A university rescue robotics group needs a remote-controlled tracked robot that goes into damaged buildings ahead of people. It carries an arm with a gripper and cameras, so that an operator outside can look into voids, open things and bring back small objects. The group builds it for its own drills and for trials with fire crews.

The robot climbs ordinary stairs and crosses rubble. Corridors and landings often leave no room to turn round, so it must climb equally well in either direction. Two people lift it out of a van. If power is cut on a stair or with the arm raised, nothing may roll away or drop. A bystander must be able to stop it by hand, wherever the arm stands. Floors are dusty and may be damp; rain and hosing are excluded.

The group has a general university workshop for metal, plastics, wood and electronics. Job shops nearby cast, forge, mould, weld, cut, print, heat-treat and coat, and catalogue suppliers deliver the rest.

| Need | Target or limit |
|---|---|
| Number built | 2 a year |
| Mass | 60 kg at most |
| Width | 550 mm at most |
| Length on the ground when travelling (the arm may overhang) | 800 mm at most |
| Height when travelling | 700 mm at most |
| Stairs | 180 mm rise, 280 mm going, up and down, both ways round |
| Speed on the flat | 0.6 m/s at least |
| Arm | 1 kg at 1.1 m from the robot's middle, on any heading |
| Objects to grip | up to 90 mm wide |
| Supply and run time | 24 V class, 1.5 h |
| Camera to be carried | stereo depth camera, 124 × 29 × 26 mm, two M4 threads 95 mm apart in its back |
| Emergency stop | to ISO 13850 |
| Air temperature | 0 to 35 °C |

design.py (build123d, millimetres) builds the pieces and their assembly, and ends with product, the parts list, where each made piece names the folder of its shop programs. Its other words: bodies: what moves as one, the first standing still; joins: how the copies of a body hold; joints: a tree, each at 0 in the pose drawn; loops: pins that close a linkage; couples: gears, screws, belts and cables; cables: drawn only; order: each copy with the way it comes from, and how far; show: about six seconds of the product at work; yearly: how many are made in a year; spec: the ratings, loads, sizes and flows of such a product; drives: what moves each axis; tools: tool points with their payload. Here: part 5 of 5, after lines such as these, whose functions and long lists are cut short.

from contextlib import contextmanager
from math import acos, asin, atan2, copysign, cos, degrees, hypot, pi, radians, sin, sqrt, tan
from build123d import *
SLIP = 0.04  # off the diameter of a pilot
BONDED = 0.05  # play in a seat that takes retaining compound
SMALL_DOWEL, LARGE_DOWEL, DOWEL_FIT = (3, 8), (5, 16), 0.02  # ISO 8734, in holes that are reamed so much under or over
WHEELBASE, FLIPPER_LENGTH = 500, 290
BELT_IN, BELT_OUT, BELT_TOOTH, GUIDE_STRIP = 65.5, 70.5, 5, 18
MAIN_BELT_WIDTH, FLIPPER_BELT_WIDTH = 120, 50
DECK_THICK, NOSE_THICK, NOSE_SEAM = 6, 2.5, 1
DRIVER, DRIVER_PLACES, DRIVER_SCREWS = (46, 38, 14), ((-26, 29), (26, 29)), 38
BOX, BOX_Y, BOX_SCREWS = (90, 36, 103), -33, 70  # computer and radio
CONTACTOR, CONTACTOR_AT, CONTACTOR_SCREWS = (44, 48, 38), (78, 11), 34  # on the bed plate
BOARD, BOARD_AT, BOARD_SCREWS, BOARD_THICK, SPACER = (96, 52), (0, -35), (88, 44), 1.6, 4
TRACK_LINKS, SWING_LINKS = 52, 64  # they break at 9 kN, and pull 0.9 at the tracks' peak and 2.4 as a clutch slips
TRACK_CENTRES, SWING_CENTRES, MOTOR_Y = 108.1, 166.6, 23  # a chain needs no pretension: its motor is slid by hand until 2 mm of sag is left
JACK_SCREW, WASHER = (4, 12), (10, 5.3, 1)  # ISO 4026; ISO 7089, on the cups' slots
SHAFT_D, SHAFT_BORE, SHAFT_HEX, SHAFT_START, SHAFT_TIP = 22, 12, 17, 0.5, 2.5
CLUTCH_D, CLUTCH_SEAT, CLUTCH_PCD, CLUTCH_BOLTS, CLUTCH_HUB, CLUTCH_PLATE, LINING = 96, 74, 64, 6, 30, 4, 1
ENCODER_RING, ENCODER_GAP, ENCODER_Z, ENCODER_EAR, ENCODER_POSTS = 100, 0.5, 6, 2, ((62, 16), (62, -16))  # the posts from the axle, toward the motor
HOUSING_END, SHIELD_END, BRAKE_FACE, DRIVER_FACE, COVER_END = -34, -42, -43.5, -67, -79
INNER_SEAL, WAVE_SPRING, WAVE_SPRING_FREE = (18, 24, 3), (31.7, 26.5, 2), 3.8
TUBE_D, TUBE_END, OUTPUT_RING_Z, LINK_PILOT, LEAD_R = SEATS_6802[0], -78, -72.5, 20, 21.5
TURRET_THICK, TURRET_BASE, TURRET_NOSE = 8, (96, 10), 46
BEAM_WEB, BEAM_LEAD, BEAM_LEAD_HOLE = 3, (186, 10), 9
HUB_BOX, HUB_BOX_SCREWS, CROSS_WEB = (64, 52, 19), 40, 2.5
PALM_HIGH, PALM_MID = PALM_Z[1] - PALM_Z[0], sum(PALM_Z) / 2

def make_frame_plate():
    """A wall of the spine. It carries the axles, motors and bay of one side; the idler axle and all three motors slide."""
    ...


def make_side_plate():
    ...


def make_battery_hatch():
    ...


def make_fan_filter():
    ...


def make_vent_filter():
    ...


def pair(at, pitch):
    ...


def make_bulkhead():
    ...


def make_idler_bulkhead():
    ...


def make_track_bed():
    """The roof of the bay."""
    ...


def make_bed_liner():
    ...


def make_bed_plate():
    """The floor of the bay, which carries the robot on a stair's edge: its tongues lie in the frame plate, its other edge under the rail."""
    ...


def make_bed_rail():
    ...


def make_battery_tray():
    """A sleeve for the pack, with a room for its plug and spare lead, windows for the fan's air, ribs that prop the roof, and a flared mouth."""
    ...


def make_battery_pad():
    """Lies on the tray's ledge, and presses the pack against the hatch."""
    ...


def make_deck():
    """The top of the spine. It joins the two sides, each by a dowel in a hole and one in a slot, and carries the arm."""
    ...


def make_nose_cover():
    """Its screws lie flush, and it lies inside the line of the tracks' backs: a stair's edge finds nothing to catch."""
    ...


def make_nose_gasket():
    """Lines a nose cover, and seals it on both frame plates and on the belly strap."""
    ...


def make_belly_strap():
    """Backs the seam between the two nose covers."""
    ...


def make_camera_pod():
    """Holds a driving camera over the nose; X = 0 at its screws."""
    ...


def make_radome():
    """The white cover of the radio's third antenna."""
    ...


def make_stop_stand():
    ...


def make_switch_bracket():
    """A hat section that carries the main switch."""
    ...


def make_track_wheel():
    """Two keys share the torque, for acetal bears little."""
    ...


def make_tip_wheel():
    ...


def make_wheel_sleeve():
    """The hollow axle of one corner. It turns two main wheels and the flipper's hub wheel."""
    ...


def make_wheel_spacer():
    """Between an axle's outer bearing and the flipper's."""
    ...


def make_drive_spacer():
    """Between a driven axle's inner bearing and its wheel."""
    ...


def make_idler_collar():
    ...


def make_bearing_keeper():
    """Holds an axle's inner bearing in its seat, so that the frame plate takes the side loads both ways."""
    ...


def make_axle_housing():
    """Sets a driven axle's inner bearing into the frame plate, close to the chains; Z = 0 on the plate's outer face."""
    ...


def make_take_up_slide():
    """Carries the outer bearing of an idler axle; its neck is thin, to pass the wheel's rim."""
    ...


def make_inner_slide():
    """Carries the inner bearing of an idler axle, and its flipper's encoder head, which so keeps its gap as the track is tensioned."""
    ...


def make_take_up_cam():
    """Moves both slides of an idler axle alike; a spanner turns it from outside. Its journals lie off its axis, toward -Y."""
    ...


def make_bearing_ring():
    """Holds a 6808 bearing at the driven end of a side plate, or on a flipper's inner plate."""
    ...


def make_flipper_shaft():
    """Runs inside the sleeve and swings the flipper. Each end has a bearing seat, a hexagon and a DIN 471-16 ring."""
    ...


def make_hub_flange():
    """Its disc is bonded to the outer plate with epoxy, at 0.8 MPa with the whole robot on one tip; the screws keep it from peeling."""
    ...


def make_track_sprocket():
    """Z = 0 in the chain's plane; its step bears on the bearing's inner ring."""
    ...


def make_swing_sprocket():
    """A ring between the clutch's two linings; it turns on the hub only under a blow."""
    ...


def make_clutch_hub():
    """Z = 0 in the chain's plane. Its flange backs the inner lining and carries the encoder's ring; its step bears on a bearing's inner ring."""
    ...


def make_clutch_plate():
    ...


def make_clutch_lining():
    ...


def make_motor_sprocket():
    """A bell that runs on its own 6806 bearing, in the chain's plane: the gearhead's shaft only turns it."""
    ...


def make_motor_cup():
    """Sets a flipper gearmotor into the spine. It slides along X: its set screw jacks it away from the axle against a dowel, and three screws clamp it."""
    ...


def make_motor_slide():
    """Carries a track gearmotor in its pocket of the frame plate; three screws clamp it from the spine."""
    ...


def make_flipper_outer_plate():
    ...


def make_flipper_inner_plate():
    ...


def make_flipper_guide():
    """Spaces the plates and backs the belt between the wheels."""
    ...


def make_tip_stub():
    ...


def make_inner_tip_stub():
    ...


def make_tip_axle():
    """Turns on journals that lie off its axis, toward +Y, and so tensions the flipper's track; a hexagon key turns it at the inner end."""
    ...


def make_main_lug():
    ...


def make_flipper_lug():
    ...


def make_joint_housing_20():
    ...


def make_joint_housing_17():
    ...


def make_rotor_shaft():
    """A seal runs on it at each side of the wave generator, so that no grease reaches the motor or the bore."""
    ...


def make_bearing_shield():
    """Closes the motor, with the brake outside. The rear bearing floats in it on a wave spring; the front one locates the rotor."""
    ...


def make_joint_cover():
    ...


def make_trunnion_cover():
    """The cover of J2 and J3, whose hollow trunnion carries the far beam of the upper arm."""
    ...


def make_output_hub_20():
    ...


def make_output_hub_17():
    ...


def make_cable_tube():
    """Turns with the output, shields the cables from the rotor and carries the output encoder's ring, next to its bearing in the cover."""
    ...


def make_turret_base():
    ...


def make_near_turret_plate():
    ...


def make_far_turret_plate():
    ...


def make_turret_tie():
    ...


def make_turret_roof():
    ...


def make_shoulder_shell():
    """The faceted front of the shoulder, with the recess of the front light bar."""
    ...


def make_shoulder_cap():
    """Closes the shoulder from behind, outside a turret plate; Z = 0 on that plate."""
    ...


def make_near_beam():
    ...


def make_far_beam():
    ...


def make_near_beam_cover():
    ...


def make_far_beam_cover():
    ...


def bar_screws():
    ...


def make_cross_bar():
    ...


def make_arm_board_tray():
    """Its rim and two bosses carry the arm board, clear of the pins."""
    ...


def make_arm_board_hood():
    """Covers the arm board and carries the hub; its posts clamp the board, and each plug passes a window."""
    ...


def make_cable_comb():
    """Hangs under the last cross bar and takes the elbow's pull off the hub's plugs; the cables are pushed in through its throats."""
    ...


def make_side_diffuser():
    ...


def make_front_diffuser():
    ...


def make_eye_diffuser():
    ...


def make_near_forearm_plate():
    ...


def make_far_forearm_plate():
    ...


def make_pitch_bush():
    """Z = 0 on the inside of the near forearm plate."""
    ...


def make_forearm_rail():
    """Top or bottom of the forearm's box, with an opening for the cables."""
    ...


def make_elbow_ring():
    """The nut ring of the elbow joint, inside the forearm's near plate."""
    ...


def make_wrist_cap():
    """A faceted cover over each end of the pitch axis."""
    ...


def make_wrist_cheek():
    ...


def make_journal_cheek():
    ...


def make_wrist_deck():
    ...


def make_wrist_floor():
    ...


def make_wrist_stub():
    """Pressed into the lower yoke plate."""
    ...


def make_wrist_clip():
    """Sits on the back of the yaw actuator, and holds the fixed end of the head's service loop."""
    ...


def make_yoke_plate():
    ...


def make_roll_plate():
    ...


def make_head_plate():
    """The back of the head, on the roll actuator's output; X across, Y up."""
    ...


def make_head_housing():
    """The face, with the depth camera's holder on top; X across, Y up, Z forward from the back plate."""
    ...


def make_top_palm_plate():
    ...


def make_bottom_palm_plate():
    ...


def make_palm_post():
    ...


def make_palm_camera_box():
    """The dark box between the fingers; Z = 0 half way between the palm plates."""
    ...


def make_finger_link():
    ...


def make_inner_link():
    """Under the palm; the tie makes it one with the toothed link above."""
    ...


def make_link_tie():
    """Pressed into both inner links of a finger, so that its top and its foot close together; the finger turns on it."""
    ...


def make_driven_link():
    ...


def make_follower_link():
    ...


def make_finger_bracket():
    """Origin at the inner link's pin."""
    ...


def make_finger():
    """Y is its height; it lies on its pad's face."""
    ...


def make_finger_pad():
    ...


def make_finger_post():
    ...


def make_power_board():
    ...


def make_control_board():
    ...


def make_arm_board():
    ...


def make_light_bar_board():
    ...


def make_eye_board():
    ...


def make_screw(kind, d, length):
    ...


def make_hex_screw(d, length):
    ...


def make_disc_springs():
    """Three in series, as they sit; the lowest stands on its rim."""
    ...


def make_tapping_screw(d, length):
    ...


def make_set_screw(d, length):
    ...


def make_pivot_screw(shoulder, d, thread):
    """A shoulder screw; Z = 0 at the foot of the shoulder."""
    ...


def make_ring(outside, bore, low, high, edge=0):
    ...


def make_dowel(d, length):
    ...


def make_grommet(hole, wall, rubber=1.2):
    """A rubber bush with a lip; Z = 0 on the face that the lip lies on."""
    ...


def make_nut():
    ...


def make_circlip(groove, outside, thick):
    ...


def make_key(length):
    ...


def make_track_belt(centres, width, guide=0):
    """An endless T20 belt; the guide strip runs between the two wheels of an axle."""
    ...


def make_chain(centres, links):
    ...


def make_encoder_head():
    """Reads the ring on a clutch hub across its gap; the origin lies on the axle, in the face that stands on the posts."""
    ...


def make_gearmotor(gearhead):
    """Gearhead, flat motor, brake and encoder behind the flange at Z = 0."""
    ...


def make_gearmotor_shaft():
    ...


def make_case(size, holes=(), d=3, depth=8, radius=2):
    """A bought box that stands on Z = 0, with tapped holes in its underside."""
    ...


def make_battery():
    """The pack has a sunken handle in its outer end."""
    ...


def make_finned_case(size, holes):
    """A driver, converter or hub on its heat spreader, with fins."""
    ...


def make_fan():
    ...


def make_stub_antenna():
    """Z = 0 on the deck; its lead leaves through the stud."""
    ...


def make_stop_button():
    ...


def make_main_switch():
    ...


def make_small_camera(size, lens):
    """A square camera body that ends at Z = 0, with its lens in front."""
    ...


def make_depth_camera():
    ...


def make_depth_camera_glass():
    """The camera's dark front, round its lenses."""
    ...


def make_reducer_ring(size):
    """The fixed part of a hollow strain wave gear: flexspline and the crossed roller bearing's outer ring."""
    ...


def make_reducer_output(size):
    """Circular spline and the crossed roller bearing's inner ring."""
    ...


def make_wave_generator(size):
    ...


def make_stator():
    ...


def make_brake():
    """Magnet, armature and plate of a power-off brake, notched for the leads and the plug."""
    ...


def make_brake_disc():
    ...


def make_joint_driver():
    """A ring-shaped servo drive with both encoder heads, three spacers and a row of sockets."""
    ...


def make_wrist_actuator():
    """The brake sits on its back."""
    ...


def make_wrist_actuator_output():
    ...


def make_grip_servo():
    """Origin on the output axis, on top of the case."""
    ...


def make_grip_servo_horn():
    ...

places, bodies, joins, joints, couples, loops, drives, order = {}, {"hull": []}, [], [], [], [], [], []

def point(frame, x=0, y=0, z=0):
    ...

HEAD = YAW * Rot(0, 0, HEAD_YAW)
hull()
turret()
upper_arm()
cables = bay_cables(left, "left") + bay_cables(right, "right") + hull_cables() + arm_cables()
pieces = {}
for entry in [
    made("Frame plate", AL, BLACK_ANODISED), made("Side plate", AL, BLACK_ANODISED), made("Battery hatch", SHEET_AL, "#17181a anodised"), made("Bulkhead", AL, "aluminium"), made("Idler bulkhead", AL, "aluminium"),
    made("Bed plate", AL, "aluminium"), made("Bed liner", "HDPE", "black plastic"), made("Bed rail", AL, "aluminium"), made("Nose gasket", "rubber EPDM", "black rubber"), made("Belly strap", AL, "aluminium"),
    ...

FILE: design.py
def copies(name, shape):
    return [place * shape for place in places[name]]


if __name__ == "__main__":
    assembly = Compound(children=[
        *copies("Frame plate", make_frame_plate()),  # Frame plate
        *copies("Side plate", make_side_plate()),  # Side plate
        *copies("Battery hatch", make_battery_hatch()),  # Battery hatch
        *copies("Bulkhead", make_bulkhead()),  # Bulkhead
        *copies("Idler bulkhead", make_idler_bulkhead()),  # Idler bulkhead
        *copies("Bed plate", make_bed_plate()),  # Bed plate
        *copies("Bed liner", make_bed_liner()),  # Bed liner
        *copies("Bed rail", make_bed_rail()),  # Bed rail
        *copies("Track bed", make_track_bed()),  # Track bed
        *copies("Battery tray", make_battery_tray()),  # Battery tray
        *copies("Battery pad", make_battery_pad()),  # Battery pad
        *copies("Fan filter", make_fan_filter()),  # Fan filter
        *copies("Vent filter", make_vent_filter()),  # Vent filter
        *copies("Deck", make_deck()),  # Deck
        *copies("Nose cover", make_nose_cover()),  # Nose cover
        *copies("Nose gasket", make_nose_gasket()),  # Nose gasket
        *copies("Belly strap", make_belly_strap()),  # Belly strap
        *copies("Camera pod", make_camera_pod()),  # Camera pod
        *copies("Radome", make_radome()),  # Radome
        *copies("Stop stand", make_stop_stand()),  # Stop stand
        *copies("Switch bracket", make_switch_bracket()),  # Switch bracket
        *copies("Track wheel", make_track_wheel()),  # Track wheel
        *copies("Tip wheel", make_tip_wheel()),  # Tip wheel
        *copies("Wheel sleeve", make_wheel_sleeve()),  # Wheel sleeve
        *copies("Wheel spacer", make_wheel_spacer()),  # Wheel spacer
        *copies("Drive spacer", make_drive_spacer()),  # Drive spacer
        *copies("Axle housing", make_axle_housing()),  # Axle housing
        *copies("Inner slide", make_inner_slide()),  # Inner slide
        *copies("Idler collar", make_idler_collar()),  # Idler collar
        *copies("Bearing keeper", make_bearing_keeper()),  # Bearing keeper
        *copies("Take-up slide", make_take_up_slide()),  # Take-up slide
        *copies("Take-up cam", make_take_up_cam()),  # Take-up cam
        *copies("Bearing ring", make_bearing_ring()),  # Bearing ring
        *copies("Flipper shaft", make_flipper_shaft()),  # Flipper shaft
        *copies("Hub flange", make_hub_flange()),  # Hub flange
        *copies("Track sprocket", make_track_sprocket()),  # Track sprocket
        *copies("Swing sprocket", make_swing_sprocket()),  # Swing sprocket
        *copies("Clutch hub", make_clutch_hub()),  # Clutch hub
        *copies("Clutch plate", make_clutch_plate()),  # Clutch plate
        *copies("Clutch lining", make_clutch_lining()),  # Clutch lining
        *copies("Motor sprocket", make_motor_sprocket()),  # Motor sprocket
        *copies("Motor cup", make_motor_cup()),  # Motor cup
        *copies("Motor slide", make_motor_slide()),  # Motor slide
        *copies("Flipper outer plate", make_flipper_outer_plate()),  # Flipper outer plate
        *copies("Flipper inner plate", make_flipper_inner_plate()),  # Flipper inner plate
        *copies("Flipper guide", make_flipper_guide()),  # Flipper guide
        *copies("Tip stub", make_tip_stub()),  # Tip stub
        *copies("Inner tip stub", make_inner_tip_stub()),  # Inner tip stub
        *copies("Tip axle", make_tip_axle()),  # Tip axle
        *copies("Main lug", make_main_lug()),  # Main lug
        *copies("Flipper lug", make_flipper_lug()),  # Flipper lug
        *copies("Joint housing 20", make_joint_housing_20()),  # Joint housing 20
        *copies("Joint housing 17", make_joint_housing_17()),  # Joint housing 17
        *copies("Rotor shaft", make_rotor_shaft()),  # Rotor shaft
        *copies("Bearing shield", make_bearing_shield()),  # Bearing shield
        *copies("Joint cover", make_joint_cover()),  # Joint cover
        *copies("Trunnion cover", make_trunnion_cover()),  # Trunnion cover
        *copies("Output hub 20", make_output_hub_20()),  # Output hub 20
        *copies("Output hub 17", make_output_hub_17()),  # Output hub 17
        *copies("Cable tube", make_cable_tube()),  # Cable tube
        *copies("Turret base", make_turret_base()),  # Turret base
        *copies("Near turret plate", make_near_turret_plate()),  # Near turret plate
        *copies("Far turret plate", make_far_turret_plate()),  # Far turret plate
        *copies("Turret tie", make_turret_tie()),  # Turret tie
        *copies("Turret roof", make_turret_roof()),  # Turret roof
        *copies("Shoulder shell", make_shoulder_shell()),  # Shoulder shell
        *copies("Shoulder cap", make_shoulder_cap()),  # Shoulder cap
        *copies("Near beam", make_near_beam()),  # Near beam
        *copies("Far beam", make_far_beam()),  # Far beam
        *copies("Near beam cover", make_near_beam_cover()),  # Near beam cover
        *copies("Far beam cover", make_far_beam_cover()),  # Far beam cover
        *copies("Cross bar", make_cross_bar()),  # Cross bar
        *copies("Cable comb", make_cable_comb()),  # Cable comb
        *copies("Arm board tray", make_arm_board_tray()),  # Arm board tray
        *copies("Arm board hood", make_arm_board_hood()),  # Arm board hood
        *copies("Side diffuser", make_side_diffuser()),  # Side diffuser
        *copies("Front diffuser", make_front_diffuser()),  # Front diffuser
        *copies("Eye diffuser", make_eye_diffuser()),  # Eye diffuser
        *copies("Near forearm plate", make_near_forearm_plate()),  # Near forearm plate
        *copies("Far forearm plate", make_far_forearm_plate()),  # Far forearm plate
        *copies("Pitch bush", make_pitch_bush()),  # Pitch bush
        *copies("Forearm rail", make_forearm_rail()),  # Forearm rail
        *copies("Elbow ring", make_elbow_ring()),  # Elbow ring
        *copies("Wrist cap", make_wrist_cap()),  # Wrist cap
        *copies("Wrist cheek", make_wrist_cheek()),  # Wrist cheek
        *copies("Journal cheek", make_journal_cheek()),  # Journal cheek
        *copies("Wrist deck", make_wrist_deck()),  # Wrist deck
        *copies("Wrist floor", make_wrist_floor()),  # Wrist floor
        *copies("Wrist clip", make_wrist_clip()),  # Wrist clip
        *copies("Wrist stub", make_wrist_stub()),  # Wrist stub
        *copies("Yoke plate", make_yoke_plate()),  # Yoke plate
        *copies("Roll plate", make_roll_plate()),  # Roll plate
        *copies("Head plate", make_head_plate()),  # Head plate
        *copies("Head housing", make_head_housing()),  # Head housing
        *copies("Top palm plate", make_top_palm_plate()),  # Top palm plate
        *copies("Bottom palm plate", make_bottom_palm_plate()),  # Bottom palm plate
        *copies("Palm post", make_palm_post()),  # Palm post
        *copies("Palm camera box", make_palm_camera_box()),  # Palm camera box
        *copies("Finger link", make_finger_link()),  # Finger link
        *copies("Inner link", make_inner_link()),  # Inner link
        *copies("Link tie", make_link_tie()),  # Link tie
        *copies("Driven link", make_driven_link()),  # Driven link
        *copies("Follower link", make_follower_link()),  # Follower link
        *copies("Finger bracket", make_finger_bracket()),  # Finger bracket
        *copies("Blue finger bracket", make_finger_bracket()),  # Blue finger bracket
        *copies("Finger", make_finger()),  # Finger
        *copies("Finger pad", make_finger_pad()),  # Finger pad
        *copies("Finger post", make_finger_post()),  # Finger post
        *copies("Power board", make_power_board()),  # Power board
        *copies("Control board", make_control_board()),  # Control board
        *copies("Light bar board", make_light_bar_board()),  # Light bar board
        *copies("Eye board", make_eye_board()),  # Eye board
        *copies("Arm board", make_arm_board()),  # Arm board
        *copies("Main belt", make_track_belt(WHEELBASE, MAIN_BELT_WIDTH, GUIDE_STRIP)),  # Main belt
        *copies("Flipper belt", make_track_belt(FLIPPER_LENGTH, FLIPPER_BELT_WIDTH)),  # Flipper belt
        *copies("Track chain", make_chain(TRACK_CENTRES, TRACK_LINKS)),  # Track chain
        *copies("Swing chain", make_chain(SWING_CENTRES, SWING_LINKS)),  # Swing chain
        *copies("Disc springs", make_disc_springs()),  # Disc springs
        *copies("Flipper encoder ring", make_ring(ENCODER_RING, CLUTCH_D + BONDED, 0, CLUTCH_PLATE)),  # Flipper encoder ring
        *copies("Flipper encoder head", make_encoder_head()),  # Flipper encoder head
        *copies("Encoder post 32", make_ring(6, 3.2, 0, 32)),  # Encoder post 32
        *copies("Encoder post 40", make_ring(6, 3.2, 0, 40)),  # Encoder post 40
        *copies("Track gearmotor", make_gearmotor(58)),  # Track gearmotor
        *copies("Track gearmotor shaft", make_gearmotor_shaft()),  # Track gearmotor shaft
        *copies("Flipper gearmotor", make_gearmotor(78)),  # Flipper gearmotor
        *copies("Flipper gearmotor shaft", make_gearmotor_shaft()),  # Flipper gearmotor shaft
        *copies("Bearing 6804 outer ring", make_ring(32, 24.3, 0, 7, 0.3)),  # Bearing 6804 outer ring
        *copies("Bearing 6804 inner ring", make_ring(23.8, 20, 0, 7, 0.3)),  # Bearing 6804 inner ring
        *copies("Bearing 6802 outer ring", make_ring(24, 18.4, 0, 5, 0.3)),  # Bearing 6802 outer ring
        *copies("Bearing 6802 inner ring", make_ring(17.9, 15, 0, 5, 0.3)),  # Bearing 6802 inner ring
        *copies("Bearing 6806 outer ring", make_ring(42, 35.4, 0, 7, 0.3)),  # Bearing 6806 outer ring
        *copies("Bearing 6806 inner ring", make_ring(35, 30, 0, 7, 0.3)),  # Bearing 6806 inner ring
        *copies("Bearing 6808 outer ring", make_ring(52, 45.4, 0, 7, 0.3)),  # Bearing 6808 outer ring
        *copies("Bearing 6808 inner ring", make_ring(45, 40, 0, 7, 0.3)),  # Bearing 6808 inner ring
        *copies("Bearing 6908 outer ring", make_ring(62, 48.4, 0, 12, 0.6)),  # Bearing 6908 outer ring
        *copies("Bearing 6908 inner ring", make_ring(48, 40, 0, 12, 0.6)),  # Bearing 6908 inner ring
        *copies("Key 6x6x14", make_key(14)),  # Key 6x6x14
        *copies("Key 6x6x28", make_key(28)),  # Key 6x6x28
        *copies("Dowel 3x8", make_dowel(*SMALL_DOWEL)),  # Dowel 3x8
        *copies("Dowel 5x16", make_dowel(*LARGE_DOWEL)),  # Dowel 5x16
        *copies("Jack screw", make_set_screw(*JACK_SCREW)),  # Jack screw
        *copies("Circlip 40", make_circlip(37.5, 46.3, 1.75)),  # Circlip 40
        *copies("Circlip 16", make_circlip(15.2, 19.6, 1)),  # Circlip 16
        *copies("Shaft plug", make_ring(SHAFT_BORE + 0.3, 0, -9, -1, 0.6)),  # Shaft plug
        *copies("Battery", make_battery()),  # Battery
        *copies("Contactor", make_case(CONTACTOR, pair((0, 0), CONTACTOR_SCREWS), radius=4)),  # Contactor
        *copies("Motor driver", make_finned_case(DRIVER, pair((0, 0), DRIVER_SCREWS))),  # Motor driver
        *copies("DC converter", make_finned_case(DRIVER, pair((0, 0), DRIVER_SCREWS))),  # DC converter
        *copies("Computer", make_case(BOX, pair((0, 0), BOX_SCREWS))),  # Computer
        *copies("Radio", make_case(BOX, pair((0, 0), BOX_SCREWS))),  # Radio
        *copies("Arm hub", make_finned_case(HUB_BOX, bar_screws())),  # Arm hub
        *copies("Antenna", make_case((40, 30, 8))),  # Antenna
        *copies("Stub antenna", make_stub_antenna()),  # Stub antenna
        *copies("Fan", make_fan()),  # Fan
        *copies("Stop button", make_stop_button()),  # Stop button
        *copies("Main switch", make_main_switch()),  # Main switch
        *copies("Switch nut", make_ring(20, 16, -4, 0)),  # Switch nut
        *copies("Driving camera", make_small_camera((14, 14, 18), 10)),  # Driving camera
        *copies("Palm camera", make_small_camera((32, 32, 18), 8)),  # Palm camera
        *copies("Depth camera", make_depth_camera()),  # Depth camera
        *copies("Depth camera glass", make_depth_camera_glass()),  # Depth camera glass
        *copies("Grommet 7", make_grommet(7, TURRET_THICK)),  # Grommet 7
        *copies("Grommet 9", make_grommet(BEAM_LEAD_HOLE, BEAM_WEB)),  # Grommet 9
        *copies("Grommet 16", make_grommet(16, DECK_THICK)),  # Grommet 16
        *copies("Grommet 20", make_grommet(LINK_PILOT, 6, 4.5)),  # Grommet 20
        *copies("Washer M5", make_ring(*WASHER[:2], 0, WASHER[2])),  # Washer M5
        *copies("Nut M3", make_nut()),  # Nut M3
        *copies("Board spacer", make_ring(6, 3.2, 0, SPACER)),  # Board spacer
        *copies("Reducer ring 20", make_reducer_ring(20)),  # Reducer ring 20
        *copies("Wave generator 20", make_wave_generator(20)),  # Wave generator 20
        *copies("Reducer output 20", make_reducer_output(20)),  # Reducer output 20
        *copies("Reducer ring 17", make_reducer_ring(17)),  # Reducer ring 17
        *copies("Wave generator 17", make_wave_generator(17)),  # Wave generator 17
        *copies("Reducer output 17", make_reducer_output(17)),  # Reducer output 17
        *copies("Stator", make_stator()),  # Stator
        *copies("Rotor", make_ring(29.2, 23, -26, -10)),  # Rotor
        *copies("Brake", make_brake()),  # Brake
        *copies("Brake disc", make_brake_disc()),  # Brake disc
        *copies("Shaft seal", make_ring(28, 20, 2, 6, 0.3)),  # Shaft seal
        *copies("Inner seal", make_ring(INNER_SEAL[1], INNER_SEAL[0], 0, INNER_SEAL[2], 0.3)),  # Inner seal
        *copies("Wave spring", make_ring(*WAVE_SPRING[:2], 0, WAVE_SPRING[2])),  # Wave spring
        *copies("Motor encoder ring", make_ring(28, 19, DRIVER_FACE + 1.5, DRIVER_FACE + 4)),  # Motor encoder ring
        *copies("Output encoder ring", make_ring(24, TUBE_D + SLIP, OUTPUT_RING_Z, OUTPUT_RING_Z + 2.5)),  # Output encoder ring
        *copies("Joint driver", make_joint_driver()),  # Joint driver
        *copies("Wrist actuator", make_wrist_actuator()),  # Wrist actuator
        *copies("Wrist actuator output", make_wrist_actuator_output()),  # Wrist actuator output
        *copies("Grip servo", make_grip_servo()),  # Grip servo
        *copies("Grip servo horn", make_grip_servo_horn()),  # Grip servo horn
        *copies("Palm pivot screw", make_pivot_screw(4, 3, 3.5)),  # Palm pivot screw
        *copies("Finger pivot screw", make_pivot_screw(4, 3, 10)),  # Finger pivot screw
        *copies("Gear pivot screw", make_pivot_screw(8, 5, 3.8)),  # Gear pivot screw
        *copies("Tapping screw 2.9x9.5", make_tapping_screw(2.9, 9.5)),  # Tapping screw 2.9x9.5
        *copies("Tapping screw 2.2x6.5", make_tapping_screw(2.2, 6.5)),  # Tapping screw 2.2x6.5

        *copies("Button screw M3x4", make_screw("Button", 3, 4)),  # Button screw M3x4
        *copies("Button screw M3x6", make_screw("Button", 3, 6)),  # Button screw M3x6
        *copies("Button screw M3x8", make_screw("Button", 3, 8)),  # Button screw M3x8
        *copies("Button screw M3x10", make_screw("Button", 3, 10)),  # Button screw M3x10
        *copies("Button screw M3x12", make_screw("Button", 3, 12)),  # Button screw M3x12
        *copies("Button screw M3x35", make_screw("Button", 3, 35)),  # Button screw M3x35
        *copies("Button screw M4x6", make_screw("Button", 4, 6)),  # Button screw M4x6
        *copies("Button screw M5x10", make_screw("Button", 5, 10)),  # Button screw M5x10
        *copies("Button screw M5x16", make_screw("Button", 5, 16)),  # Button screw M5x16
        *copies("Cap screw M2x6", make_screw("Cap", 2, 6)),  # Cap screw M2x6
        *copies("Cap screw M2.5x8", make_screw("Cap", 2.5, 8)),  # Cap screw M2.5x8
        *copies("Cap screw M2.5x30", make_screw("Cap", 2.5, 30)),  # Cap screw M2.5x30
        *copies("Cap screw M3x8", make_screw("Cap", 3, 8)),  # Cap screw M3x8
        *copies("Cap screw M3x10", make_screw("Cap", 3, 10)),  # Cap screw M3x10
        *copies("Cap screw M3x12", make_screw("Cap", 3, 12)),  # Cap screw M3x12
        *copies("Cap screw M3x14", make_screw("Cap", 3, 14)),  # Cap screw M3x14
        *copies("Cap screw M3x30", make_screw("Cap", 3, 30)),  # Cap screw M3x30
        *copies("Cap screw M3x35", make_screw("Cap", 3, 35)),  # Cap screw M3x35
        *copies("Cap screw M3x40", make_screw("Cap", 3, 40)),  # Cap screw M3x40
        *copies("Cap screw M3x50", make_screw("Cap", 3, 50)),  # Cap screw M3x50
        *copies("Cap screw M4x12", make_screw("Cap", 4, 12)),  # Cap screw M4x12
        *copies("Cap screw M4x16", make_screw("Cap", 4, 16)),  # Cap screw M4x16
        *copies("Cap screw M4x35", make_screw("Cap", 4, 35)),  # Cap screw M4x35
        *copies("Cap screw M6x18", make_screw("Cap", 6, 18)),  # Cap screw M6x18
        *copies("Flat screw M3x6", make_screw("Flat", 3, 6)),  # Flat screw M3x6
        *copies("Flat screw M3x8", make_screw("Flat", 3, 8)),  # Flat screw M3x8
        *copies("Flat screw M3x10", make_screw("Flat", 3, 10)),  # Flat screw M3x10
        *copies("Flat screw M3x12", make_screw("Flat", 3, 12)),  # Flat screw M3x12
        *copies("Flat screw M4x14", make_screw("Flat", 4, 14)),  # Flat screw M4x14
        *copies("Hex screw M5x16", make_hex_screw(5, 16)),  # Hex screw M5x16
    ])

product = {
    "name": "Tracked disaster response robot",
    "yearly": 2,  # a research group builds one or two
    "pieces": pieces,
    "bodies": bodies,
    "joins": joins,
    "joints": sorted(joints, key=lambda joint: list(bodies).index(joint["on"]) > 0),
    "couples": couples,
    "loops": loops,
    "drives": drives,
    "tools": [{"on": "Head plate-1", "at": point(HEAD, 150, 0, PALM_MID), "payload_kg": 1}],
    "cables": cables,
    "order": order,
    "show": [
        {"move": {"front left flipper": -33.13, "rear left flipper": -16.5, "rear right flipper": -45.5, "left track": 180, "right track": 180}, "seconds": 1},
        {"move": {"shoulder": 70, "elbow": 60, "wrist yaw": -48, "wrist pitch": 20, "left track": 360, "right track": 360}, "seconds": 1.5},
        {"light": True, "seconds": 0.3},
        {"move": {"shoulder": 115, "elbow": 85, "wrist pitch": 10, "base": -15}, "seconds": 1},
        {"move": {"gripper": -40}, "seconds": 0.5},
        {"move": {"wrist roll": -90}, "seconds": 0.7},
        {"move": {"shoulder": 30, "elbow": 30, "base": 70, "wrist roll": 0}, "seconds": 1.2},
        {"move": {"front right flipper": 45}, "seconds": 0.6},
    ],
    "spec": {
        "grams": 46000,
        "volts": 24,
        "run_hours": 1.5,
        "loads": [{"joint": drive["joint"], "newton_metres": drive["rated"]} for drive in drives],
    },
}
